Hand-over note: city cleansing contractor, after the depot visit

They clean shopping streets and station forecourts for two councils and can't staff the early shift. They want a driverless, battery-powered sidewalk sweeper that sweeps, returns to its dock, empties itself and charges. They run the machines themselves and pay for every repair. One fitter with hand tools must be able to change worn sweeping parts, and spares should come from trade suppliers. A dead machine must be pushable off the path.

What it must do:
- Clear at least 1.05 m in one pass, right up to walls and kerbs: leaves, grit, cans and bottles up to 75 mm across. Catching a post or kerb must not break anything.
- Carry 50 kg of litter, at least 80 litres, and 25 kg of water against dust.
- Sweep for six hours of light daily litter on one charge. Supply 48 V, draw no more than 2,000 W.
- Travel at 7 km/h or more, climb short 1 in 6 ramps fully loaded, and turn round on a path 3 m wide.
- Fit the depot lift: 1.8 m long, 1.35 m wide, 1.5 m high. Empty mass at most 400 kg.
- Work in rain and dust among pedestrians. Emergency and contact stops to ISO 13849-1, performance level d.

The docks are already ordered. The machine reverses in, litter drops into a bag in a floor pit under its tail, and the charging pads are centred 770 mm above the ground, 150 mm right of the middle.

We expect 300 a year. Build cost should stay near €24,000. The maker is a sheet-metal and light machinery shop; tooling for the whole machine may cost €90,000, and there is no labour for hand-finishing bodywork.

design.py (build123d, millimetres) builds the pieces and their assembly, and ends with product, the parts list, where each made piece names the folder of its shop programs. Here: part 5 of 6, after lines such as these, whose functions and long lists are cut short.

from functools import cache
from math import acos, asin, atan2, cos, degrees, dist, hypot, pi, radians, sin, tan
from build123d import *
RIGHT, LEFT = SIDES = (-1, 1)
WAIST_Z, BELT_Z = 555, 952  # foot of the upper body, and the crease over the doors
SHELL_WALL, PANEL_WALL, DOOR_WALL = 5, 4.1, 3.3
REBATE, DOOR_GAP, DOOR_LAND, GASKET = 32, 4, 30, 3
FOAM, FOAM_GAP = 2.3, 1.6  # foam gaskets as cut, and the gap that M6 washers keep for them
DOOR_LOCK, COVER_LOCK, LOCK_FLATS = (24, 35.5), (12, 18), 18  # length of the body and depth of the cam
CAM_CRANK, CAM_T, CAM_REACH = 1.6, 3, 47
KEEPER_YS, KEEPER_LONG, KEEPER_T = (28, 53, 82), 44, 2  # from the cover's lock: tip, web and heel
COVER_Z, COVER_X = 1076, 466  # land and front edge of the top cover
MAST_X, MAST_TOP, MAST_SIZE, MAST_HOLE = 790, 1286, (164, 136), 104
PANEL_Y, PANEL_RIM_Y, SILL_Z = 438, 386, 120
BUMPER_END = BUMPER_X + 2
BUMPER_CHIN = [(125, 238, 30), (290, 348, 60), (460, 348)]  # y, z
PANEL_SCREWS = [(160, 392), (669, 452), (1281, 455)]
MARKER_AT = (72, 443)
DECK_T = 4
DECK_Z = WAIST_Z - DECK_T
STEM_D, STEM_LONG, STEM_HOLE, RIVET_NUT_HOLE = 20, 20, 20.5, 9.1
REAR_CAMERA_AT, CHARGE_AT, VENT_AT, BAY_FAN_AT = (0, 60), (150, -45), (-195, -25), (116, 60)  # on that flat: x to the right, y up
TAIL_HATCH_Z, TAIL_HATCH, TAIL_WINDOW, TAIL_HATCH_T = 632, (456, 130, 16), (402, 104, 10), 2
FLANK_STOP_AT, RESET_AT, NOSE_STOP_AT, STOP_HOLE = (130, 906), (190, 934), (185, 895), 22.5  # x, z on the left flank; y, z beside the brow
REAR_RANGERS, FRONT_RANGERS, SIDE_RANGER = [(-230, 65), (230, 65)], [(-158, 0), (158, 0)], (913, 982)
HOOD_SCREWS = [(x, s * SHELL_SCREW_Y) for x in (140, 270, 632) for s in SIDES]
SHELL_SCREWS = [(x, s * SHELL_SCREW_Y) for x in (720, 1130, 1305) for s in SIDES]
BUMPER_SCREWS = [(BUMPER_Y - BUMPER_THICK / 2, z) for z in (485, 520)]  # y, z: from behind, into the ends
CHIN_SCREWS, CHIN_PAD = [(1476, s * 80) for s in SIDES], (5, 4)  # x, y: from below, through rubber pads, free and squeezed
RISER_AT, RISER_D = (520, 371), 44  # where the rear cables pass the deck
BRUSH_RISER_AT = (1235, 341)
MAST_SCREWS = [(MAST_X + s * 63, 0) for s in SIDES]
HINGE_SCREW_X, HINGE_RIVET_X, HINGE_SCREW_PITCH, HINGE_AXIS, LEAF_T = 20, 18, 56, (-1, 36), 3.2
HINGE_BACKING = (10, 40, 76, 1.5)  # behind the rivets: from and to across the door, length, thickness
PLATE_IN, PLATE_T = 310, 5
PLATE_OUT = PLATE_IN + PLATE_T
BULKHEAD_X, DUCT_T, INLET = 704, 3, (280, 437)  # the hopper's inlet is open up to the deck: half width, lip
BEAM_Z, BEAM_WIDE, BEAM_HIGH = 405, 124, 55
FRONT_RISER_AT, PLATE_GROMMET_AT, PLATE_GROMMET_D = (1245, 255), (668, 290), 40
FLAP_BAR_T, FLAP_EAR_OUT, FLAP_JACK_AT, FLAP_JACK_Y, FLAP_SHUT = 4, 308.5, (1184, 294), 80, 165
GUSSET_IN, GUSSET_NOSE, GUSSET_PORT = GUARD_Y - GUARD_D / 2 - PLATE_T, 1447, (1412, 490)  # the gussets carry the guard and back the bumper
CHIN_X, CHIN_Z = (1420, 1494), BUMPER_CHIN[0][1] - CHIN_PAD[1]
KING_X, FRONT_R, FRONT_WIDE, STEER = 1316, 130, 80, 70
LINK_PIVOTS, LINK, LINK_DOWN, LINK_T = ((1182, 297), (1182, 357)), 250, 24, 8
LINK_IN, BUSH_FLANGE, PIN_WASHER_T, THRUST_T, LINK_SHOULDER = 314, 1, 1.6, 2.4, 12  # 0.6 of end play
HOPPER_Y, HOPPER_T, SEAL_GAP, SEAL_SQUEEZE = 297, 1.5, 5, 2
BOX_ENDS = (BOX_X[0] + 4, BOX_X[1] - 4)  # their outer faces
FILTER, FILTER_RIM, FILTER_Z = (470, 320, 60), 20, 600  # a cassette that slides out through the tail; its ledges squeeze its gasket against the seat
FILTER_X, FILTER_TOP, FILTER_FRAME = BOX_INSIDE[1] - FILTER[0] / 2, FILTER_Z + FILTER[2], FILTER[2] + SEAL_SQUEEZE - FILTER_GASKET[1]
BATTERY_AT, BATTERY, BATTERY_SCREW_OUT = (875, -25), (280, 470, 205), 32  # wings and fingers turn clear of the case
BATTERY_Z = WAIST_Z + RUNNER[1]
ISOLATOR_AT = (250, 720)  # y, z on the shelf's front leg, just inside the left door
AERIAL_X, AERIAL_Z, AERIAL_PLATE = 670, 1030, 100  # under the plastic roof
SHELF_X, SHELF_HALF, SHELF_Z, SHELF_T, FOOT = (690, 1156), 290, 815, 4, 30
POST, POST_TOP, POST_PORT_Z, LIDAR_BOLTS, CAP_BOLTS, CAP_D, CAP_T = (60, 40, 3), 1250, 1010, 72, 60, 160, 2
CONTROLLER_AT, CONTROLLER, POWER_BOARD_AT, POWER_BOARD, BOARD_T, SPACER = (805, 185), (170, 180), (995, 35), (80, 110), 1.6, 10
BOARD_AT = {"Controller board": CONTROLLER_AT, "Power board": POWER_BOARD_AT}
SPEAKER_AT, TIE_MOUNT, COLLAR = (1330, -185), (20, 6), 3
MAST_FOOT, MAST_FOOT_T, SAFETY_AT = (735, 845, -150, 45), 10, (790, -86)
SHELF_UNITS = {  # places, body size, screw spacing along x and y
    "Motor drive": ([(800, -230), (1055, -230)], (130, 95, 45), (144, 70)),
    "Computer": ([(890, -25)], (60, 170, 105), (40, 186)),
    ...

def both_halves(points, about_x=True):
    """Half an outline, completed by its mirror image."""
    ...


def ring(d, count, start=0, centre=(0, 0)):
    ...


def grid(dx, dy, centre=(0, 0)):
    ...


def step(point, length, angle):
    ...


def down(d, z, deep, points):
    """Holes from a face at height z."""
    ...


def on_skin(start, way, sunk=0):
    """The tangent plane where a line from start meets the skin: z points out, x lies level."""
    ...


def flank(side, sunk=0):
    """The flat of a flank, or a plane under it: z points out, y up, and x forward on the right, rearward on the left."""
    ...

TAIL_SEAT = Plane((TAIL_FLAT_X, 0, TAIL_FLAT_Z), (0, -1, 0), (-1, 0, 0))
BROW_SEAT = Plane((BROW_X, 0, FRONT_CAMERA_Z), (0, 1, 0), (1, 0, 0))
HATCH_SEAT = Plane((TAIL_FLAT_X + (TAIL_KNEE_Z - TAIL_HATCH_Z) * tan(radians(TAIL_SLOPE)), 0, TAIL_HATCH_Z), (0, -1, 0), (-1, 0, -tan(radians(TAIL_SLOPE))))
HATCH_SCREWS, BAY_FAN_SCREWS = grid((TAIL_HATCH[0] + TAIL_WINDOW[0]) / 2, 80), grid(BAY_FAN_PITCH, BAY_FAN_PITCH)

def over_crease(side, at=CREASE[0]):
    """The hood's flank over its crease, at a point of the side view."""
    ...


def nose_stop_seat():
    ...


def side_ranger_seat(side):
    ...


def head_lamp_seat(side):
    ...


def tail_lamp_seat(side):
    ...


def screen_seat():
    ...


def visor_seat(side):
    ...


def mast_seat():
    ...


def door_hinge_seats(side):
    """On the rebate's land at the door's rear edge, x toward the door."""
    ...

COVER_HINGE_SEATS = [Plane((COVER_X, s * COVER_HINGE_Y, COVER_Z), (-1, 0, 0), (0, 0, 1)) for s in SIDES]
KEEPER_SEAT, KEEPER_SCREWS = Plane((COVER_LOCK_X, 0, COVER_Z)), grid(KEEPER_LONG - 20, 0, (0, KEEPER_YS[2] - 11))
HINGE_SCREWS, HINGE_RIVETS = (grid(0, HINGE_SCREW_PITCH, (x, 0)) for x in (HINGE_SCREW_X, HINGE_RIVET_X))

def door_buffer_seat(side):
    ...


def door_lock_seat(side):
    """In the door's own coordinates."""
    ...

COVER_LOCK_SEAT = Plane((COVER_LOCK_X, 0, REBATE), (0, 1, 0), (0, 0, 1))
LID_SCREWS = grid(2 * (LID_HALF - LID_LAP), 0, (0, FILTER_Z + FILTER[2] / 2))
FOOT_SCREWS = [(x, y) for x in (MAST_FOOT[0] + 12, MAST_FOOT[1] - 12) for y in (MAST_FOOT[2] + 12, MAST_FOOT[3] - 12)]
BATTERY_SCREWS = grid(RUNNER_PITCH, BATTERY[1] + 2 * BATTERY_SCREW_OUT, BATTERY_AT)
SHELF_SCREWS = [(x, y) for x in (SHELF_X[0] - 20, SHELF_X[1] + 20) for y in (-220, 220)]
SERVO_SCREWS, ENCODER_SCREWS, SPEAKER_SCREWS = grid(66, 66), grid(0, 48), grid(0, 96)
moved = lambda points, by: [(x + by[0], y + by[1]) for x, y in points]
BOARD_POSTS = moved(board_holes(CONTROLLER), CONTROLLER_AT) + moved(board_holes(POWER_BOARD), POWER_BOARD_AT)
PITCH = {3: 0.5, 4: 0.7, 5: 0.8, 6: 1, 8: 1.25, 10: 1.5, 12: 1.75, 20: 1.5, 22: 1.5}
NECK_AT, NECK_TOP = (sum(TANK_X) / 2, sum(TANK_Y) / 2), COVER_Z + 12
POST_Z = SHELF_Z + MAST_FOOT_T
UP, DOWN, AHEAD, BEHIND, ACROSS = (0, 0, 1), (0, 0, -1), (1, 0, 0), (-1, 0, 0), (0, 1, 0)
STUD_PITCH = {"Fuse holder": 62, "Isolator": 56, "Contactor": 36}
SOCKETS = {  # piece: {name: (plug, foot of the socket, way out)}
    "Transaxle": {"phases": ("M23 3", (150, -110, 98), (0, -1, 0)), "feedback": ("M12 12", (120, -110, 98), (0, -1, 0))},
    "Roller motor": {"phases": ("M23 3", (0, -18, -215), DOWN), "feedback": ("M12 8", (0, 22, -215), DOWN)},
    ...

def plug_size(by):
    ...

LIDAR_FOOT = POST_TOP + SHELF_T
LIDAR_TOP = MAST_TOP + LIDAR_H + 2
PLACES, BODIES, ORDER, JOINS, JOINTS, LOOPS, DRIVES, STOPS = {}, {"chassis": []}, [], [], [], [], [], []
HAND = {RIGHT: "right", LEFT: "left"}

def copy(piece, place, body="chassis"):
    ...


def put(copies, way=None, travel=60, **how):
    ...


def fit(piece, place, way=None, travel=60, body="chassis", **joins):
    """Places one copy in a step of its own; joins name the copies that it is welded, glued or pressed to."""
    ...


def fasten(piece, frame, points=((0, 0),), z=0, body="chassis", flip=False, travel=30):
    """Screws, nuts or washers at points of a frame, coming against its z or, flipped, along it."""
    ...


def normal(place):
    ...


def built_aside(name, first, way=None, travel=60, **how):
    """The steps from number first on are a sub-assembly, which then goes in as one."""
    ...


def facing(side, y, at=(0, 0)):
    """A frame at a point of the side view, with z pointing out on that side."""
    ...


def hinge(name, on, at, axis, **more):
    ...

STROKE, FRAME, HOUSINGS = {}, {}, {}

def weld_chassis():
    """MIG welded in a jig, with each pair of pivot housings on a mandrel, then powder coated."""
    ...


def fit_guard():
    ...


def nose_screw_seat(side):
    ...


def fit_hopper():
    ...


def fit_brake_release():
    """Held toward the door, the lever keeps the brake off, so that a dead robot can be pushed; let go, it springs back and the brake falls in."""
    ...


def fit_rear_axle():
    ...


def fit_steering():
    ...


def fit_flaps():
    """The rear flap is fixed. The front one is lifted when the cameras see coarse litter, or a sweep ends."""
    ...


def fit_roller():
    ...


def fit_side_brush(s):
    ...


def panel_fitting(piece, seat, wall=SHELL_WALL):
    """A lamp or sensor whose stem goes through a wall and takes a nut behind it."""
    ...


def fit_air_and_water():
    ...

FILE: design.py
def fit_electrics():
    fit("Battery", Pos(*BATTERY_AT, BATTERY_Z), UP)
    fasten("Wing screw", Pos(), BATTERY_SCREWS, BATTERY_Z + 4)
    fit("Speaker", Pos(*SPEAKER_AT, WAIST_Z), UP)
    fasten("Screw M4x8", Pos(*SPEAKER_AT), SPEAKER_SCREWS, WAIST_Z + 4)
    first, mast = len(ORDER), Pos(MAST_X, 0)
    fit("Shelf", Pos())
    start = len(ORDER)  # TIG welded
    foot = fit("Mast foot", Pos(Z=SHELF_Z))
    post = fit("Mast post", mast * Pos(Z=POST_Z), UP, weld=foot)
    fit("Lidar plate", mast * Pos(Z=POST_TOP), UP, weld=post)
    fit("Aerial plate", Pos(Z=AERIAL_Z), BEHIND, weld=post)
    panel_fitting("Aerial", Pos(AERIAL_X, 0, AERIAL_Z + SHELF_T), SHELF_T)
    fit("Post grommet", Plane((MAST_X + POST[0] / 2 - POST[2], 0, POST_PORT_Z), z_dir=AHEAD), AHEAD, 20)
    fit("Lidar", mast * Pos(Z=LIDAR_FOOT), UP)
    fasten("Screw M5x12", mast, ring(LIDAR_BOLTS, 2, 90), POST_TOP, flip=True)
    built_aside("mast", start, UP)
    fasten("Screw M6x12", Pos(), FOOT_SCREWS, SHELF_Z - SHELF_T, flip=True)
    for name, (places, _, pitch) in SHELF_UNITS.items():
        for k, at in enumerate(places):
            fit(name, Pos(*at, SHELF_Z) * Rot(Z=180 * k), UP)
            fasten("Screw M4x8", Pos(*at), grid(*pitch), SHELF_Z + 4)
    fit("Safety controller", Pos(*SAFETY_AT, POST_Z), UP)
    fasten("Screw M4x12", Pos(*SAFETY_AT), grid(*SHELF_UNITS["Safety controller"][2]), POST_Z + 4)
    isolator = Plane((SHELF_X[1] + SHELF_T, *ISOLATOR_AT), UP, AHEAD)
    fit("Isolator", isolator, AHEAD)
    fasten("Screw M4x8", isolator, grid(*SHELF_UNITS["Isolator"][2]), 4)
    fasten("Board spacer", Pos(), BOARD_POSTS, SHELF_Z)
    fit("Controller board", Pos(*CONTROLLER_AT, SHELF_Z + SPACER), UP)
    fit("Power board", Pos(*POWER_BOARD_AT, SHELF_Z + SPACER), UP)
    fasten("Screw M3x6", Pos(), BOARD_POSTS, SHELF_Z + SPACER + BOARD_T)
    built_aside("electrics shelf", first, UP, 280)
    fasten("Screw M6x20", Pos(), SHELF_SCREWS, WAIST_Z + SHELF_T)
    for name in STUD_PITCH:
        for _, at, out in (SOCKETS[name][end] for end in ("in", "out")):
            stud = PLACES[name][0] * Plane(at, out, UP).location
            fit("Terminal boot", stud, normal(stud), 25, press=name + "-1")


def rivet_nuts(wall, frame, points, flip=True):
    JOINS.extend([nut, wall, "crimp"] for nut in fasten("Rivet nut", frame, points, flip=flip))  # upset behind the wall


def fit_cam(name, lock, grip):
    fit("Lock cam", lock * Pos(Z=-grip - CAM_T / 2), [-v for v in normal(lock)], 30, name + " lock")  # its crank is set to the wall as moulded
    fasten("Screw M6x10", lock, z=-grip - CAM_T, body=name + " lock", flip=True)


def furnish(name, piece, place, seal, seats, lock, turn, opens, kind=""):
    """A door or cover with its seal, its two friction hinges and its lock."""
    inside, its = [-v for v in normal(place)], lambda part: (kind + part).capitalize()
    leaf = fit(piece, place, body=name)
    for seat in seats:
        fit("Hinge backing", seat.offset(REBATE - DOOR_WALL - HINGE_BACKING[3]), inside, body=name, glue=leaf)
    fit(seal, place, inside, body=name, glue=leaf)
    for seat in seats:
        pair = put([copy(its("hinge foot"), seat), copy(its("hinge leaf"), seat, name)], tuple(-seat.x_dir))
        fasten("Hinge rivet", seat, HINGE_RIVETS, REBATE + LEAF_T, name)
    fit("Lock washer", lock, normal(lock), body=name)
    body, plug = put([copy(its("lock body"), lock, name), copy(its("lock plug"), lock, name + " lock")], normal(lock))
    fasten("Panel nut", lock, z=-DOOR_WALL - 0.05, body=name, flip=True, travel=50)
    hinge(name, "chassis", seat.from_local_coords((HINGE_AXIS[0], 0, HINGE_AXIS[1])), -seat.y_dir, range=[0, opens], after={name + " lock": 90}, holds_by=pair)
    hinge(name + " lock", name, lock.position, Vector(normal(lock)) * turn, range=[0, 90], holds_by=[body, plug])
    return leaf


def screw_hinges(seats):
    for seat in seats:
        fasten("Hinge washer", seat, HINGE_SCREWS, -SHELL_WALL - 0.05, flip=True)
        fasten("Screw M4x8", seat, HINGE_SCREWS, -SHELL_WALL - 1.05, flip=True)


def hang_door(side):
    """It stays where it is left, and has no stop until it lies flat along the hood."""
    first, name, land, seats = len(ORDER), HAND[side] + " door", flank(side, REBATE).location, door_hinge_seats(side)
    lock = land * door_lock_seat(side).location
    door = furnish(name, name.capitalize(), land, name.capitalize() + " seal", seats, lock, -side, 180)
    built_aside(name, first, normal(land), 80)
    fit_cam(name, lock, DOOR_LOCK[1])
    screw_hinges(seats)
    STOPS.append({"joint": name, "at": 180, "between": [door, handed("Door buffer", side)]})


def hang_cover():
    first, name, land = len(ORDER), "top cover", Pos(Z=COVER_Z)
    lock = land * COVER_LOCK_SEAT.location
    furnish(name, "Top cover", land, "Cover seal", COVER_HINGE_SEATS, lock, -1, 100, "cover ")
    fit_cam(name, lock, COVER_LOCK[1])
    start = len(ORDER)
    fit("Cover keeper", KEEPER_SEAT)
    fasten("Screw M6x16", KEEPER_SEAT, KEEPER_SCREWS, KEEPER_T)
    built_aside("keeper", start, path=[[0, 25, 0], [0, 0, -50]])  # hooked on the cam, it finds its own place
    built_aside(name, first, UP, 80)
    screw_hinges(COVER_HINGE_SEATS)
    fasten("Washer M6", KEEPER_SEAT, KEEPER_SCREWS, -SHELL_WALL, flip=True)
    fasten("Lock nut M6", KEEPER_SEAT, KEEPER_SCREWS, -SHELL_WALL - 1.6, flip=True)


def stop_button(name, seat):
    pair = put([copy("Stop button", seat), copy("Stop head", seat, name)], tuple(seat.z_dir))
    fasten("Stop nut", seat, z=-SHELL_WALL - 0.05, flip=True, travel=50)
    JOINTS.append({"name": name, "type": "slide", "on": "chassis", "moves": name, "at": list(seat.origin), "axis": list(-seat.z_dir), "range": [0, 5], "holds_by": pair})


def gasketed(piece, gasket, seat, screws):
    """A lid with its gasket and its spacing washers bonded on, so that nothing drops when it comes off."""
    lid = fit(piece, seat)
    fit(gasket, seat.offset(-FOAM), tuple(-seat.z_dir), glue=lid)
    JOINS.extend([washer, lid, "glue"] for washer in fasten("Washer M6", seat, screws, flip=True))


def fit_filter():
    """Through the tail, as at every change: from the clean side, with the gate shut."""
    put([copy(piece, Pos(FILTER_X, 0, FILTER_Z)) for piece in ("Filter", "Filter gasket")], BEHIND, 640)
    first, mouth = len(ORDER), Plane((BOX_ENDS[0] - FOAM_GAP, 0, 0), (0, RIGHT, 0), BEHIND)
    gasketed("Filter lid", "Lid gasket", mouth, LID_SCREWS)
    built_aside("filter lid", first, BEHIND, 140)
    fasten("Wing screw", mouth, LID_SCREWS, DUCT_T, travel=150)
    first, hatch = len(ORDER), HATCH_SEAT.offset(FOAM_GAP)
    gasketed("Tail hatch", "Hatch gasket", hatch, HATCH_SCREWS)
    built_aside("tail hatch", first, tuple(hatch.z_dir))
    fasten("Screw M6x20", hatch, HATCH_SCREWS, TAIL_HATCH_T)


def fit_body():
    first = len(ORDER)
    shell = fit("Front shell", Pos())
    rivet_nuts(shell, Pos(Z=WAIST_Z), SHELL_SCREWS)
    panel_fitting("Camera", BROW_SEAT)
    panel_fitting("Screen", screen_seat())
    stop_button("nose stop", nose_stop_seat())
    screws = moved(MAST_SCREWS, (-MAST_X, 0))
    fit("Mast gasket", mast_seat(), UP)
    fasten("Washer M6", mast_seat(), screws)
    start = len(ORDER)
    rivet_nuts(fit("Mast cover", Pos()), mast_seat().offset(FOAM_GAP), screws)
    fit("Lidar grommet", Pos(MAST_X, 0, MAST_TOP - SHELL_WALL), UP, 20)
    built_aside("mast cover", start, UP)
    fasten("Washer M6", mast_seat(), screws, -SHELL_WALL - 0.05, flip=True)
    fasten("Screw M6x25", mast_seat(), screws, -SHELL_WALL - 1.65, flip=True)
    for s, at in zip(SIDES, FRONT_RANGERS):
        panel_fitting("Ultrasonic ranger", screen_seat().location * Pos(*at))
        panel_fitting("Ultrasonic ranger", side_ranger_seat(s))
        panel_fitting("Head lamp", head_lamp_seat(s))
        fasten("Side camera", visor_seat(s), travel=20)
        fasten("Camera nut", visor_seat(s), z=-SHELL_WALL - 0.01, flip=True, travel=75)
        hang_door(s)
    built_aside("front body", first, UP, 800)
    fasten("Screw M6x20", Pos(), SHELL_SCREWS, DECK_Z, flip=True)
    fit("Lidar cap", Pos(MAST_X, 0, LIDAR_TOP), UP)
    fasten("Screw M4x8", Pos(MAST_X, 0), ring(CAP_BOLTS, 3), LIDAR_TOP + CAP_T)
    fit("Seam seal", Pos(), BEHIND, 20)  # its tape holds it until the hood squeezes it into the seam
    first = len(ORDER)
    hood = fit("Rear hood", Pos())
    rivet_nuts(hood, Pos(Z=WAIST_Z), HOOD_SCREWS)
    tail = lambda at: TAIL_SEAT.location * Pos(*at)
    panel_fitting("Camera", tail(REAR_CAMERA_AT))
    panel_fitting("Charge contacts", tail(CHARGE_AT))
    stop_button("stop", over_crease(LEFT, FLANK_STOP_AT))
    panel_fitting("Reset button", over_crease(LEFT, RESET_AT))
    fit("Bay fan", tail(BAY_FAN_AT), BEHIND)
    fasten("Hinge washer", tail(BAY_FAN_AT), BAY_FAN_SCREWS, -SHELL_WALL, flip=True)
    fasten("Screw M4x12", tail(BAY_FAN_AT), BAY_FAN_SCREWS, -SHELL_WALL - 1, flip=True)
    rivet_nuts(hood, HATCH_SEAT, HATCH_SCREWS, False)
    for s, at in zip(SIDES, REAR_RANGERS[::-1]):
        panel_fitting("Ultrasonic ranger", tail(at))
        panel_fitting("Tail lamp", tail_lamp_seat(s))
        fit("Door buffer", door_buffer_seat(s), tuple(flank(s).z_dir), 20, snap=hood)
    hang_cover()
    built_aside("rear body", first, path=[[-20, 0, 0], [0, 0, 60], [-75, 0, 0], [0, 0, 500]])  # down behind the exhaust, then forward onto both seals
    fasten("Screw M6x20", Pos(), HOOD_SCREWS, DECK_Z, flip=True)
    fit("Filler grommet", Pos(*NECK_AT, COVER_Z - SHELL_WALL), UP, 22, snap=hood)  # spills run off the land, outside the body
    fit_filter()
    fasten("Chin pad", Pos(), CHIN_SCREWS, CHIN_Z)
    first = len(ORDER)
    bumper = fit("Bumper", Pos())
    ends, end_screws = Plane.YZ.offset(BUMPER_END), both_halves(BUMPER_SCREWS, about_x=False)
    rivet_nuts(bumper, ends, end_screws)
    rivet_nuts(bumper, Pos(Z=BUMPER_CHIN[0][1]), CHIN_SCREWS)
    built_aside("bumper", first, AHEAD, 200)
    for face, points in ((ends.offset(-PLATE_T), end_screws), (Pos(Z=CHIN_Z - DECK_T), CHIN_SCREWS)):
        fasten("Washer M6", face, points, flip=True)
        fasten("Screw M6x20", face, points, -1.6, flip=True)
    for s in SIDES:
        first = len(ORDER)
        fit(HAND[s].title() + " panel", Pos())
        panel_fitting("Marker lamp", facing(s, PANEL_Y, MARKER_AT), PANEL_WALL)
        built_aside(HAND[s] + " lower panel", first, (0, s, 0), 100)
        for seat in [facing(s, PANEL_Y, at) for at in PANEL_SCREWS[:2]] + [nose_screw_seat(s)]:
            fasten("Panel washer", seat)
            fasten("Screw M8x20", seat, z=1.6)


def plan_assembly():
    weld_chassis()
    fit_guard()
    fit_hopper()
    fit_flaps()
    fit_rear_axle()
    fit_brake_release()
    fit_roller()
    fit_steering()
    for s in SIDES:
        fit_side_brush(s)
    fit_air_and_water()
    fit_electrics()
    fit_body()


# ======== Wiring
# 48 V, 42 A: battery > 60 A fuse > isolator > contactor > distribution block, which feeds
#     the traction drive (transaxle motor, encoder and brake), the roller drive (motor and Hall sensors), and
#     the power board (fused ways and CAN for the steering servo, both brush motors and the fan, each with its own drive).
# 24 V, 12 A: isolator's fused tap > converter > controller board, which feeds the computer, safety controller, bay fan, lamps, screen and rangers (RS-485),
#     and through its stop relay six H-bridges (actuators), and, each behind its fuse, the pump and the shaker with the hopper's vibrator.
#     Dumping, lifting and shaking take turns, which keeps this rail under its 12 A.
# 3.3 V: the actuators' potentiometers with the gate's sensing seal, and the steering encoder, have a regulator each, apart from the processor's.
#     Every potentiometer is fed through its own resistor, and every input has a resistor, a filter and a clamp.
#     If the seal is squeezed before the gate is home, the gate opens again.
# The computer feeds and reads both lidars (PoE), four cameras and the satellite and mobile aerial (coax), and the speaker.
# The safety controller pulses TEST_A and TEST_B in turn through both stop buttons and through the guard's safety edge, and reads both brushes' swing sensors.
#     Any of them, or a short between two cores, drops COIL (contactor), ENABLE (stop relay and both drives) and FORWARD, and the brake falls in.
#     They stay off until the reset button is pressed and let go, and then return only if the contactor's mirror contact is shut and the relay's rail is dead.
#     After a bump, but never after a stop button, it gives COIL and ENABLE once for 3 s without FORWARD: the robot backs off at 0.1 m/s, and stays there.
#     The edge and the swings serve below 0.1 m/s, to which the lidars slow the robot near anything. RELEASED bars the drive while the brake is held off by hand.
# 2000 W is the most that the robot draws. Its 6 hours are for light sweeping, at a mean of 720 W from 90% of 4.8 kWh.

CAN, RS485 = "CAN_H CAN_L", "AUX GND RS_A RS_B"
CABLES = {  # kind, diameter, amps
    "pair": ("2x0.34 cable", 4, 1), "triple": ("3x0.34 cable", 4.3, 0.4), "can": ("2x0.25 twisted-pair cable", 3.8, 0.1), "bus": ("4x0.34 twisted-pair cable", 4.8, 1.7),
    "actuator": ("5x0.34 robot cable", 4.8, 2.5), "servo": ("4x0.75 twisted-pair robot cable", 6.4, 4.5), "phases": ("3x4 robot cable", 10.5, 15.5),
    "stop": ("4x0.34 cable", 4.8, 0.2), "control": ("5x0.34 twisted-pair cable", 5, 0.2), "safety": ("18x0.25 cable", 8.5, 0.5),
    "computer": ("4x0.34 twisted-pair cable", 4.8, 3), "encoder": ("10x0.14 screened robot cable", 6, 0.8),
    "feedback": ("8x0.25 screened robot cable", 6, 0.8), "charge": ("2x6 cable", 12, 25), "coax": ("coax", 2.8, 0.2), "ethernet": ("Cat6", 5.5, 0.3), "hose": ("PU hose 6x4", 6, 0)}
WIRES = {"main": ("16 mm2 flex", 7.3, 42), "drive": ("6 mm2 flex", 4.8, 20), "feed": ("2.5 mm2 flex", 3.7, 12)}
CORES = ("brown", "blue", "white", "black", "grey", "pink", "violet", "red", "green", "yellow", "orange",
         "white-green", "brown-green", "white-yellow", "yellow-brown", "white-grey", "grey-brown", "white-pink")
jack_nets = lambda name: f"{name}_A {name}_B {name}_REF {name}_POS GND"
swing_nets = lambda hand: f"AUX SWING_{hand}1 GND SWING_{hand}2"
JACKS = {  # the boards' sockets: place, and the nets of each cable in turn
    "Controller board": {
        "J1": ((68, 52), ["GND +24V"]),
        "J2": ((-14, 76), ["AUX TAIL TURN_L", RS485, "TEST_A TEST_B LOOP_A LOOP_B", "AUX START", "AUX BAY_FAN", RS485, "AUX TAIL TURN_R"]),
        "J3": ((24, 76), [RS485, "AUX HEAD TURN_L", RS485, RS485, "LOOP_A LOOP_B STOP_A STOP_B"]),
        "J4": ((4, -76), [RS485, "AUX HEAD TURN_R", RS485]),
        "J5": ((-52, 76), [jack_nets("DUMP_L"), "AUX TAIL", jack_nets("ROLLER"), "SHAKER_FEED SHAKER", "PINCH GND"]),
        "J6": ((-56, -76), [jack_nets("DUMP_R"), "AUX TAIL"]),
        "J7": ((56, 76), [jack_nets("BRUSH_L"), swing_nets("L"), jack_nets("FLAP")]),
        "J8": ((34, -76), [jack_nets("BRUSH_R"), swing_nets("R")]),
        "J9": ((-28, -76), ["PUMP_FEED PUMP", "SHAKER_FEED SHAKER"]),
        "J10": ((70, -16), ["+3V3_ENCODER STEER_POS GND"]),
        "J11": ((70, -56), ["PC GND " + CAN]),
        "J12": ((58, -76), ["ENABLE FORWARD GND " + CAN] * 2),
        "J13": ((-72, 40), [CAN]),
        "J14": ((70, 16), ["COIL CONTACTOR TEST_A MIRROR"]),
        "J15": ((70, -36), [CAN]),
        "J16": ((-9, 44), ["TEST_A TEST_B EDGE_A EDGE_B"]),
        "J17": ((-60, -22), ["AUX GND TEST_A TEST_B STOP_A STOP_B EDGE_A EDGE_B START SWING_L1 SWING_L2 SWING_R1 SWING_R2 MIRROR RELAY_ON COIL ENABLE FORWARD"])},
    "Power board": {
        "J1": ((0, -42), ["GND +48V"]),
        "J2": ((-24, -18), ["BRUSH_R48 GND " + CAN]),
        "J3": ((-24, 32), ["BRUSH_L48 GND " + CAN]),
        "J4": ((-24, 7), ["FAN48 GND " + CAN]),
        "J5": ((26, 32), ["SERVO48 GND " + CAN]),
        "J6": ((0, 45), [CAN])}}
HARNESSES, GROMMETS = [], []


def tidy(vector, digits=1):
    return [round(v, digits) + 0.0 for v in vector]


class Harness:
    """Cables are listed from source to load by the stations that they pass: ends, holds and points of the way."""

    def __init__(self, name, after, plugged=None):
        self.entry = {"name": name, "after": after, "ends": {}, "holds": {}, "runs": [], "wires": [], "cables": []}
        self.plugged, self.stations, self.spans, self.taken, self.covers = plugged, {}, {}, {}, {}
        HARNESSES.append(self)

    def socket(self, unit, name="lead", late=False, **more):
        piece, number = unit.rsplit("-", 1)
        by, at, out = SOCKETS[piece][name]
        place, key = PLACES[piece][int(number) - 1], f"{unit} {name}".lower().replace("-", " ")
        world = lambda v: (place * Pos(v)).position - place.position
        collar, stands = plug_size(by)
        at, out = place.position + world(Vector(at) + Vector(out) * COLLAR * bool(collar)), world(out)
        row = world(UP) if by.startswith("ring") else out.cross(Vector(more["exit"])) if "exit" in more else world(Plane((0, 0, 0), z_dir=SOCKETS[piece][name][2]).x_dir)
        self.entry["ends"][key] = {"on": unit, "by": by, "at": tidy(at, 2), "out": tidy(out, 4), "row": tidy(row, 4), "keyed": "numbered sleeve", **({"after": self.plugged} if late else {}), **more}
        self.stations[key] = (at + out * stands / 2 + Vector(more["exit"]) * stands / 2, Vector(more["exit"])) if "exit" in more else (at + out * stands, out)
        return key

    def jack(self, ref, board="Controller board"):
        key, (x, y) = f"{board.split()[0].lower()} {ref}", moved([JACKS[board][ref][0]], BOARD_AT[board])[0]
        self.entry["ends"][key] = {"board": board + "-1", "ref": ref, "out": UP, "keyed": "numbered sleeve", **({"after": self.plugged} if self.plugged else {})}
        self.stations[key], self.taken[key] = (Vector(x, y, SHELF_Z + SPACER + (32 if ref == "J1" else 22)), Vector(UP)), [0, list(JACKS[board][ref][1])]
        return key

    def hold(self, how, at, out, along):
        key, along = f"hold {len(self.entry['holds']) + 1}", (Vector(along) - out * out.dot(Vector(along))).normalized()
        self.entry["holds"][key], self.stations[key] = {**how, "along": tidy(along, 4)}, (at, along, out)
        return key

    def tie(self, on, at, out, along):
        """A cable tie on a mount that is bonded to a metal face."""
        self.entry["after"] = mount = fit("Tie mount", Plane(at, along, out), out, 10, next(body for body in BODIES if on in BODIES[body]), glue=on)
        return self.hold({"tie": mount}, Vector(at) + Vector(out) * TIE_MOUNT[1], Vector(out), along)

    def on_shelf(self, x, y, along):
        return self.tie("Shelf-1", (x, y, SHELF_Z), UP, along)

    def on_plate(self, side, x, z, along):
        return self.tie(handed("Side plate", side), (x, side * PLATE_OUT, z), (0, side, 0), along)

    def riser(self, piece, side, at):
        """A split grommet, which closes on the loom and seals the deck once the plugs are through."""
        seat = Pos(at[0], side * at[1], DECK_Z)
        GROMMETS.append(name := copy(piece, seat))
        return self.hold({"by": name, "after": name}, seat.position + Vector(UP) * DECK_T / 2, Vector(), DOWN)

    def tape(self, shell, seat, along):
        """Fabric tape with an adhesive for polyethylene, on a flame-treated patch of a shell."""
        return self.hold({"by": "tape", "on": shell}, seat.origin - seat.z_dir * (SHELL_WALL + 0.5), -seat.z_dir, along)

    def fork(self, at, along):
        return self.hold({}, Vector(at), Vector(), along)

    def lay(self, kind, *route, nets="", pins=None):
        """A point of the way is (place, direction); a number adds slack to its span."""
        ends, firsts = (route[0], route[-1]), list(pins or (0, 0))
        for k, end in enumerate(ends):
            if end in self.taken:
                firsts[k], nets = self.taken[end][0], self.taken[end][1].pop(0)
                self.taken[end][0] += len(nets.split())
        name, d, amps = {**CABLES, **WIRES}[kind]
        signal = lambda k, net: "BRAKE" not in net if kind == "encoder" else k > 1 and kind in ("actuator", "servo", "bus", "computer")
        cores = [[net, str(firsts[0] + k + 1), str(firsts[1] + k + 1), CORES[k], 0.05 if signal(k, net) else amps] for k, net in enumerate(nets.split())]
        if kind in WIRES:
            self.entry["wires"] += [[net, f"{ends[0]}.{a}", f"{ends[1]}.{b}", name + (" black" if net == "GND" else " red"), amps] for net, a, b, _, _ in cores]
        else:
            self.entry["cables"].append({"kind": name, "d": d, "from": ends[0], "to": ends[1], **({"cores": cores} if cores else {"amps": amps})})
        stops = [k for k, item in enumerate(route) if isinstance(item, str)]
        for a, b in zip(stops, stops[1:]):
            self.spans.setdefault((route[a], route[b]), [route[a + 1:b], []])[1].extend([d] * (len(cores) if kind in WIRES else 1))

    def drawn(self):
        """Lifts each hold by its bundle's radius, and gives each span the points and the length of a fair curve."""
        across = lambda ds: ds[0] if len(ds) == 1 else 1.2 * hypot(*ds)
        for key, hold in self.entry["holds"].items():
            at, along, out = self.stations[key]
            self.stations[key] = (at + out * (across([d for (_, to), (_, ds) in self.spans.items() if to == key for d in ds]) / 2 + 0.5), along)
            hold["at"] = tidy(self.stations[key][0])
        for (start, end), (between, ds) in self.spans.items():
            last, way = self.stations[end]
            knots = [self.stations[start], *[(Vector(p[0]), Vector(p[1]).normalized()) for p in between if isinstance(p, tuple)], (last, -way if end in self.entry["ends"] else way)]
            long, points = sum(p for p in between if not isinstance(p, tuple)), []
            for (a, u), (b, v) in zip(knots, knots[1:]):
                gap = (b - a).length
                handles = [min(max(gap / 3, (6 * max(ds) * (b - a).cross(t).length) ** 0.5), 0.8 * gap) for t in (u, v)]
                curve = Edge.make_bezier(a, a + u * handles[0], b - v * handles[1], b)
                long, points = long + curve.length, points + [tidy(curve @ t, 0) for t in (0.25, 0.5, 0.75, 1)]
            cover = "ties" if len(ds) > 1 else self.covers.get(end)
            self.entry["runs"].append({"via": [start, round(long * 1.01 + 1), *points[:-1], end], **({"cover": cover} if cover else {})})
        return self.entry


def handed(piece, side):
    return f"{piece}-{SIDES.index(side) + 1}"


def wire_shelf():
    shelf, block, starboard = "@electrics shelf", "Distribution block-1", (0, RIGHT, 0)
    h = Harness("Battery cable", shelf)
    plug, fork = h.socket("Battery-1", "power"), h.fork((1045, 330, 765), (0.4, 0, 1))
    h.lay("main", plug, fork, h.socket("Fuse holder-1", "in"), nets="BATTERY")
    h.lay("main", plug, fork, h.on_shelf(1048, 230, starboard), h.on_shelf(1048, 20, starboard), h.socket(block, "minus"), nets="GND", pins=(1, 0))
    for name, kind, source, load, nets in (
            ("Fuse link", "main", ("Fuse holder-1", "out"), ("Isolator-1", "in"), "FUSED"),
            ("Contactor link", "main", ("Contactor-1", "out"), (block, "plus"), "+48V"),
            ("Traction supply", "drive", (block, "traction"), ("Motor drive-1", "supply"), "GND +48V"),
            ("Roller supply", "drive", (block, "roller"), ("Motor drive-2", "supply"), "GND +48V")):
        h = Harness(name, shelf)
        h.lay(kind, h.socket(*source), h.socket(*load), nets=nets)
    h = Harness("Isolator link", shelf)
    h.lay("main", h.socket("Isolator-1", "out"), ((1186, 110, 800), starboard), h.socket("Contactor-1", "in"), nets="LIVE")
    h = Harness("Power board supply", shelf)
    h.lay("feed", h.socket(block, "board"), h.jack("J1", "Power board"))
    h = Harness("Converter supply", shelf)
    inlet, fork = h.socket("Converter-1", "in"), h.fork((1030, 120, 915), (-1, 1, 0))
    h.lay("feed", h.socket("Isolator-1", "tap"), ((1160, 190, 875), (-0.5, -1, 0.3)), ((1085, 105, 905), BEHIND), fork, inlet, nets="TAP", pins=(0, 1))
    h.lay("feed", h.socket(block, "return"), fork, inlet, nets="GND")
    h = Harness("Controller supply", shelf)
    h.lay("feed", h.socket("Converter-1", "out"), h.jack("J1"))
    h = Harness("Computer lead", shelf)
    h.lay("computer", h.jack("J11"), ((882, 85, 972), (0, RIGHT, 0)), h.socket("Computer-1", "supply"))
    h = Harness("Power board bus", shelf)
    h.lay("can", h.jack("J15"), h.jack("J6", "Power board"))
    h = Harness("Battery bus", shelf)
    h.lay("can", h.jack("J13"), ((770, 320, 820), DOWN), h.socket("Battery-1", "bus"))
    h = Harness("Coil lead", shelf)
    h.lay("stop", h.jack("J14"), ((990, 90, 915), (1, -1, 0)), h.socket("Contactor-1", "coil"))
    h = Harness("Safety link", shelf)
    h.lay("safety", h.jack("J17"), ((728, 30, 950), starboard), h.socket("Safety controller-1"))
    h = Harness("Lidar cable", "Lidar plate-1", "Computer-1")
    h.lay("ethernet", h.socket("Computer-1", "lidar", True), ((MAST_X + POST[0] / 2, 0, POST_PORT_Z), BEHIND), ((MAST_X - 8, 0, POST_PORT_Z + 50), UP), h.socket("Lidar-1"))
    h = Harness("Aerial leads", shelf)
    post = h.tie("Mast post-1", (MAST_X, -POST[1] / 2, 980), starboard, AHEAD)
    for lead in ("satellite", "mobile"):
        h.lay("coax", h.socket("Aerial-1"), post, h.socket("Computer-1", lead))
    h = Harness("Filter box loom", shelf)
    jack, edge = h.jack("J9"), h.on_shelf(712, 60, BEHIND)
    h.lay("pair", jack, edge, h.socket("Pump-1"))
    h.lay("pair", jack, edge, h.socket("Shaker-1"))
    h.lay("servo", h.jack("J4", "Power board"), ((915, 84, 880), BEHIND), h.on_shelf(810, 60, BEHIND), edge, h.socket("Fan-1"))
    h = Harness("Steering loom", shelf)
    edge = h.on_shelf(1135, 148, AHEAD)
    h.lay("servo", h.jack("J5", "Power board"), edge, h.socket("Steering servo-1"))
    h.lay("triple", h.jack("J10"), h.on_shelf(975, 113, AHEAD), edge, h.socket("Steering encoder-1"))
    h = Harness("Speaker lead", shelf)
    h.lay("pair", h.socket("Computer-1", "audio"), ((990, -160, 900), (1, 0, -1)), h.on_shelf(1135, -160, AHEAD), ((1215, -190, 680), DOWN), h.socket("Speaker-1"), nets="AUDIO_P AUDIO_N")

def wire_chassis():
    phases, hall = "U V W", "+5V GND HALL_A HALL_B HALL_C"
    for s, rear_jack, lift_jack, motor_jack in ((RIGHT, "J6", "J8", "J2"), (LEFT, "J5", "J7", "J3")):
        out, hand, grommet = (0, s, 0), HAND[s].title(), "Deck grommet" if s == RIGHT else "Small deck grommet"
        h = Harness(hand + " rear loom", None)
        trunk = [h.jack(rear_jack)] + ([h.on_shelf(712, -10, out), h.on_shelf(712, -150, out)] if s == RIGHT else [])
        riser = [h.tie("Shelf-1", (SHELF_X[0] - SHELF_T, s * 265, 760), BEHIND, DOWN), h.riser(grommet, s, RISER_AT)]
        trunk += [((668, s * 258, 830), DOWN), *riser]
        aft = h.on_plate(s, 330, 470, BEHIND)
        dump = h.socket(handed("Dump actuator", s), exit=tidy(normal(FRAME[HAND[s] + " dump"]), 4))
        h.lay("actuator", *trunk, aft, h.on_plate(s, 215, 340, DOWN), 12, dump)
        h.lay("pair", *trunk, aft, ((160, s * 345, 462), BEHIND), h.socket(handed("Marker lamp", s)))
        if s == LEFT:
            h.lay("actuator", *trunk, h.on_plate(s, 700, 430, AHEAD), 6, h.socket("Lift actuator-1"))
            h.lay("pair", *trunk, ((610, 370, 390), (1, 0, -1)), ((PLATE_GROMMET_AT[0], PLATE_OUT, PLATE_GROMMET_AT[1]), (0, RIGHT, 0)), h.socket("Hopper vibrator-1"))
            h.lay("pair", *trunk, ((430, 325, 440), (-1, -0.3, -0.8)), h.tie("Hopper side-2", (335, HOPPER_Y, 365), out, (-1, 0, -0.87)), h.socket("Gate seal-1"))
        else:
            x, z = PLATE_GROMMET_AT
            over, inboard = h.fork((700, -235, 940), BEHIND), [((610, -375, 395), (1, 0, -1)), ((x, -PLATE_OUT, z), ACROSS), h.fork((x - 5, -280, z), ACROSS)]
            h.lay("phases", h.socket("Motor drive-1", "phases"), -5, over, ((645, -260, 870), DOWN), *riser, *inboard, h.socket("Transaxle-1", "phases"), nets=phases)
            h.lay("encoder", h.socket("Motor drive-1", "feedback"), over, *riser, *inboard, h.socket("Transaxle-1", "feedback"), nets=hall + " BRAKE_P BRAKE_N RELEASED ENC_A ENC_B")
        h, inward = Harness(hand + " front loom", None), (0, -s, 0)
        lane = [h.on_shelf(936, 40, out), h.on_shelf(925, -170, out)] if s == RIGHT else []
        drop = [h.on_shelf(925, s * 272, out), ((1030, s * 330, 822), AHEAD), h.tie("Shelf-1", (SHELF_X[1], s * 278, 700), BEHIND, DOWN)]
        inner, outer = h.riser(grommet, s, FRONT_RISER_AT), [h.riser("Small deck grommet", s, BRUSH_RISER_AT), h.on_plate(s, BRUSH_RISER_AT[0] + 5, 455, DOWN)]
        inboard = [((1190, s * 306, 640), AHEAD), inner]
        lift = h.socket(f"Lift actuator-{SIDES.index(s) + 2}", exit=inward)
        root = [h.jack(lift_jack), *(lane or [((905, 215, 870), DOWN)]), *drop]
        h.lay("actuator", *root, *inboard, ((1165, s * 150, 400), DOWN), 20, lift)
        h.lay("stop", *root, outer[0], h.socket(handed("Swing sensor", s), exit=AHEAD))
        motor = h.socket(handed("Brush motor", s))
        h.covers[motor] = "braid"  # its loop passes the swing lever's edge
        h.lay("servo", h.jack(motor_jack, "Power board"), ((932, s * 90, 880), out), *lane[1:], *drop, *outer, ((1195, s * 385, 280), DOWN), 10, motor)
        ties = [h.tie("Deck-1", (x, s * 312, WAIST_Z), UP, AHEAD) for x in (760, 1060)]
        x, z = step(LINK_PIVOTS[1], 150, -LINK_DOWN)
        link = h.tie(f"Brush link-{2 * SIDES.index(s) + 2}", (x, s * (LINK_IN + LINK_T), z), out, (cos(radians(LINK_DOWN)), 0, -sin(radians(LINK_DOWN))))
        h.lay("hose", h.socket("Pump-1", HAND[s]), *[((645, y, 715), out) for y in ((-190,) if s == RIGHT else (-20, 180))], ((685, s * 308, 635), (1, s * 0.3, -1)), *ties,
              ((1185, s * 335, 605), AHEAD), *outer, ((1235, s * 358, 365), DOWN), 25, link, ((1415, s * 342, 250), (1, 0, -1)), ((1442, s * 358, 195), (0.2, s * 0.4, -1)), h.socket(handed("Nozzle", s)))
        if s == RIGHT:
            jack = h.jack("J12")
            for number in (1, 2):
                h.lay("control", jack, *lane, 15, h.socket(f"Motor drive-{number}", "control"))
            way = [h.fork((1160, -240, 935), AHEAD), ((1210, -250, 870), DOWN), h.tie("Shelf-1", (SHELF_X[1] + SHELF_T, -260, 740), AHEAD, DOWN),
                   inner, h.tie("Steering beam-1", (KING_X - BEAM_WIDE / 2, -110, 440), BEHIND, ACROSS), ((1130, 75, 420), BEHIND)]
            for kind, nets in (("phases", phases), ("feedback", hall)):
                h.lay(kind, h.socket("Motor drive-2", kind), -4, *way, h.socket("Roller motor-1", kind), nets=nets)
        else:
            h.lay("ethernet", h.socket("Computer-1", "ranger"), ((1000, 18, 940), (1, 0, -1)), h.on_shelf(1135, 18, AHEAD), ((1235, 190, 720), (0, 0.6, -1)), inner,
                  ((GUSSET_PORT[0], GUSSET_IN, GUSSET_PORT[1]), inward), h.socket("Bumper ranger-1", exit=ACROSS))
            hanger = h.tie("Flap hanger-1", (1256, FLAP_JACK_Y, 368), inward, DOWN)
            h.lay("actuator", *root, *inboard, ((1225, 110, 460), (0, -1, -0.8)), hanger, 5, h.socket("Flap actuator-1"))
            gusset = [h.tie("Nose gusset-2", (1432, GUSSET_IN + PLATE_T, z), out, DOWN) for z in (430, 290)]
            h.lay("stop", h.jack("J16"), ((890, 215, 885), (1, 0, -1)), *drop, *inboard, ((1340, 215, 495), AHEAD), *gusset, ((1480, 158, 234), AHEAD), h.socket("Safety edge-1"))
    h = Harness("Suction hose", "Pump-1")
    h.lay("hose", h.socket("Tank outlet-1"), h.socket("Pump-1", "in"))


def wire_body():
    shell, hood = "Front shell-1", "Rear hood-1"
    overhead = lambda x, y: on_skin((x, y, 1300), DOWN)
    for s, ref, front, side in ((RIGHT, "J4", 1, 2), (LEFT, "J3", 3, 4)):
        out = (0, s, 0)
        h = Harness(HAND[s].title() + " shell loom", "Side camera-2", "@front body")
        root = [h.jack(ref)] + ([h.tape(shell, overhead(930, 0), out)] if s == RIGHT else [])
        shoulder = h.tape(shell, overhead(860, s * 230), out)
        forward = [h.tape(shell, overhead(x, s * 230), AHEAD) for x in (1030, 1200)]
        nose = h.tape(shell, on_skin((1600, s * 230, 830), BEHIND), DOWN)
        h.lay("bus", *root, shoulder, h.socket(f"Ultrasonic ranger-{side}"))
        h.lay("triple", *root, *forward, h.socket(handed("Head lamp", s)))
        h.lay("bus", *root, *forward, nose, 15, h.socket(f"Ultrasonic ranger-{front}", exit=UP))
        if s == LEFT:
            h.lay("bus", *root, *forward, nose, h.socket("Screen-1", exit=ACROSS))
            h.lay("stop", *root, *forward, 12, h.socket("Stop button-1", exit=tidy(nose_stop_seat().y_dir, 4)))
        h.lay("coax", h.socket("Computer-1", HAND[s], True), shoulder, h.socket(handed("Side camera", s)))
    h = Harness("Front camera cable", "Side camera-2", "@front body")
    h.lay("coax", h.socket("Computer-1", "front", True), *[h.tape(shell, overhead(x, -60), AHEAD) for x in (1030, 1200)], h.socket("Camera-1"))
    h = Harness("Hood loom", "Tail lamp-2", "@rear body")
    jack, flanks = h.jack("J2"), [h.tape(hood, over_crease(LEFT, (x, 944)), BEHIND) for x in (560, 310)]
    tail = [h.tape(hood, on_skin((-100, y, 970), AHEAD), (0, RIGHT, 0)) for y in (130, -110)]
    h.lay("triple", jack, *flanks, h.socket("Tail lamp-2"))
    h.lay("bus", jack, *flanks, h.socket("Ultrasonic ranger-6"))
    h.lay("stop", jack, *flanks, 14, h.socket("Stop button-2", exit=tidy(-over_crease(LEFT).x_dir, 4)))
    h.lay("pair", jack, *flanks, 14, h.socket("Reset button-1", exit=tidy(-over_crease(LEFT).x_dir, 4)))
    h.lay("pair", jack, *flanks, *tail, h.socket("Bay fan-1", exit=(0, RIGHT, 0)))
    h.lay("bus", jack, *flanks, *tail, h.socket("Ultrasonic ranger-5", exit=UP))
    h.lay("triple", jack, *flanks, *tail, ((110, -270, 900), (0.3, -1, -1)), h.socket("Tail lamp-1"))
    h.lay("coax", h.socket("Computer-1", "rear", True), h.tape(hood, overhead(660, 220), (-1, 1, 0)), *flanks, tail[0], h.socket("Camera-2"))
    h = Harness("Charging cable", "Tail lamp-2", "@rear body")
    flanks = [h.tape(hood, on_skin((x, -600, z), ACROSS), AHEAD) for x, z in ((200, 740), (445, 714))]
    h.lay("charge", h.socket("Charge contacts-1"), ((105, -270, 760), (0, RIGHT, 0)), *flanks, ((690, -355, 700), AHEAD), h.socket("Battery-1", "charge", True), nets="CHARGE GND")


def harnesses():
    """The looms go in after the shelf and before the body."""
    last = len(ORDER)
    wire_shelf()
    wire_chassis()
    put(GROMMETS, UP, 20)
    wire_body()
    body = next(k for k, entry in enumerate(ORDER) if entry.get("group") == "front body")
    ORDER[body:] = ORDER[last:] + ORDER[body:last]
    return [harness.drawn() for harness in HARNESSES]


# ======== Parts list

STEEL, STAINLESS, BLACK, GRAPHITE = "mild steel S235", "stainless steel 304", "#1c1d21 paint", "#2b2f38 plastic"
MADE = {  # material and finish: pieces
    (STEEL, BLACK): ["Deck", "Side plate", "Rail", "Cross member", "Bulkhead", "Shroud", "Steering beam", "Headstock", "Pivot housing", "Front guard", "Short boss", "Medium boss",
                     "Long boss", "Outrigger", "Front outrigger", "Bumper stay", "Gate skin", "Gate side", "Gate arm", "Fork crown", "Fork leg", "Steering bridge", "Roller arm",
                     "Brush link", "Head cheek", "Head floor", "Filter box", "Filter box end", "Broom door", "Flap strip", "Lift boss", "Guard post", "Bridge end",
                     "Nose gusset", "Chin plate", "Sill stay", "Battery runner", "Filter ledge", "Exhaust flange", "Lift lever", "Idler arm", "Swing lever", "Swing bracket",
                     "Ranger plate", "Sensor tab", "Flap bar", "Flap ear", "Flap lever", "Flap hanger", "Filter box mouth", "Filter seat", "Filter lid", "Link stop"],
    ("structural steel S355", BLACK): ["Kingpin", "Swing post"],
    (STEEL, "zinc steel"): ["Axle spacer", "Kingpin spacer", "Idler sleeve", "Float eye"],
    ("steel C45", "zinc steel"): ["Front axle", "Gate pin", "Cross shaft", "Roller shaft"],
    ("steel C45", "blackened steel"): ["Steering gear", "Steering pinion"],
    (STAINLESS, "stainless steel"): ["Hopper side", "Hopper floor", "Hopper back", "Hopper boss", "Hopper rib", "Shim", "Hinge backing", "Cover keeper"],
    ("aluminium 5052-H32", "#e8453c paint"): ["Tail hatch"],
    ("aluminium 5052-H32", "aluminium"): ["Shelf", "Mast foot", "Lidar plate", "Lidar cap", "Aerial plate"],
    ("aluminium 6063-T6", "aluminium"): ["Mast post"],
    ("aluminium 6061-T6", "aluminium"): ["Brush hub"],
    ("acetal (POM)", "black plastic"): ["Roller hub", "Idler hub"],
    ("PVC", "grey plastic"): ["Exhaust pipe"],
    ("rubber NR", "#7a1c2c rubber"): ["Side skirt", "Flap"],
    ("foam", "black rubber"): ["Vent seal", "Box gasket", "Mast gasket", "Lid gasket", "Hatch gasket"],  # closed-cell EPDM
    ("ASA", "#1c1d21 plastic"): ["Belt guard"],
    ("HDPE", "#e8453c plastic"): ["Rear hood"], ("HDPE", "#2fbf86 plastic"): ["Front shell"], ("HDPE", "#d4ee2a plastic"): ["Mast cover"],
    ("HDPE", GRAPHITE): ["Bumper"], ("HDPE", "#4a4b52 plastic"): ["Brush guard"], ("HDPE", "white plastic"): ["Water tank"],
    ("ASA", "#9ccb24 plastic"): ["Right door", "Left door"], ("ASA", "#e8453c plastic"): ["Top cover"], ("ASA", GRAPHITE): ["Right panel", "Left panel"],
    ("FR4", "green plastic"): ["Controller board", "Power board"],
}


def threads(holes, male=False, pitch=None):
    return [{"male": male, "d": d, "pitch": pitch or PITCH[d], "from": list(at), "to": list(Vector(at) + Vector(way) * deep)} for at, way, d, deep in holes]


def unit(name, **parts):
    """A bought unit: each part's material, finish, grams and threads."""
    return {part.replace("_", " "): {"bought": name, "material": material, "finish": finish, "grams": grams, **({"threads": more[0]} if more else {})} for part, (material, finish, grams, *more) in parts.items()}


def fitting(name, finish, grams, long=STEM_LONG):
    return {"bought": name + ", with gasket and M20x1.5 stem", "material": "PC", "finish": finish, "grams": grams, "threads": threads(down(STEM_D, 0, long, [(0, 0)]), True)}
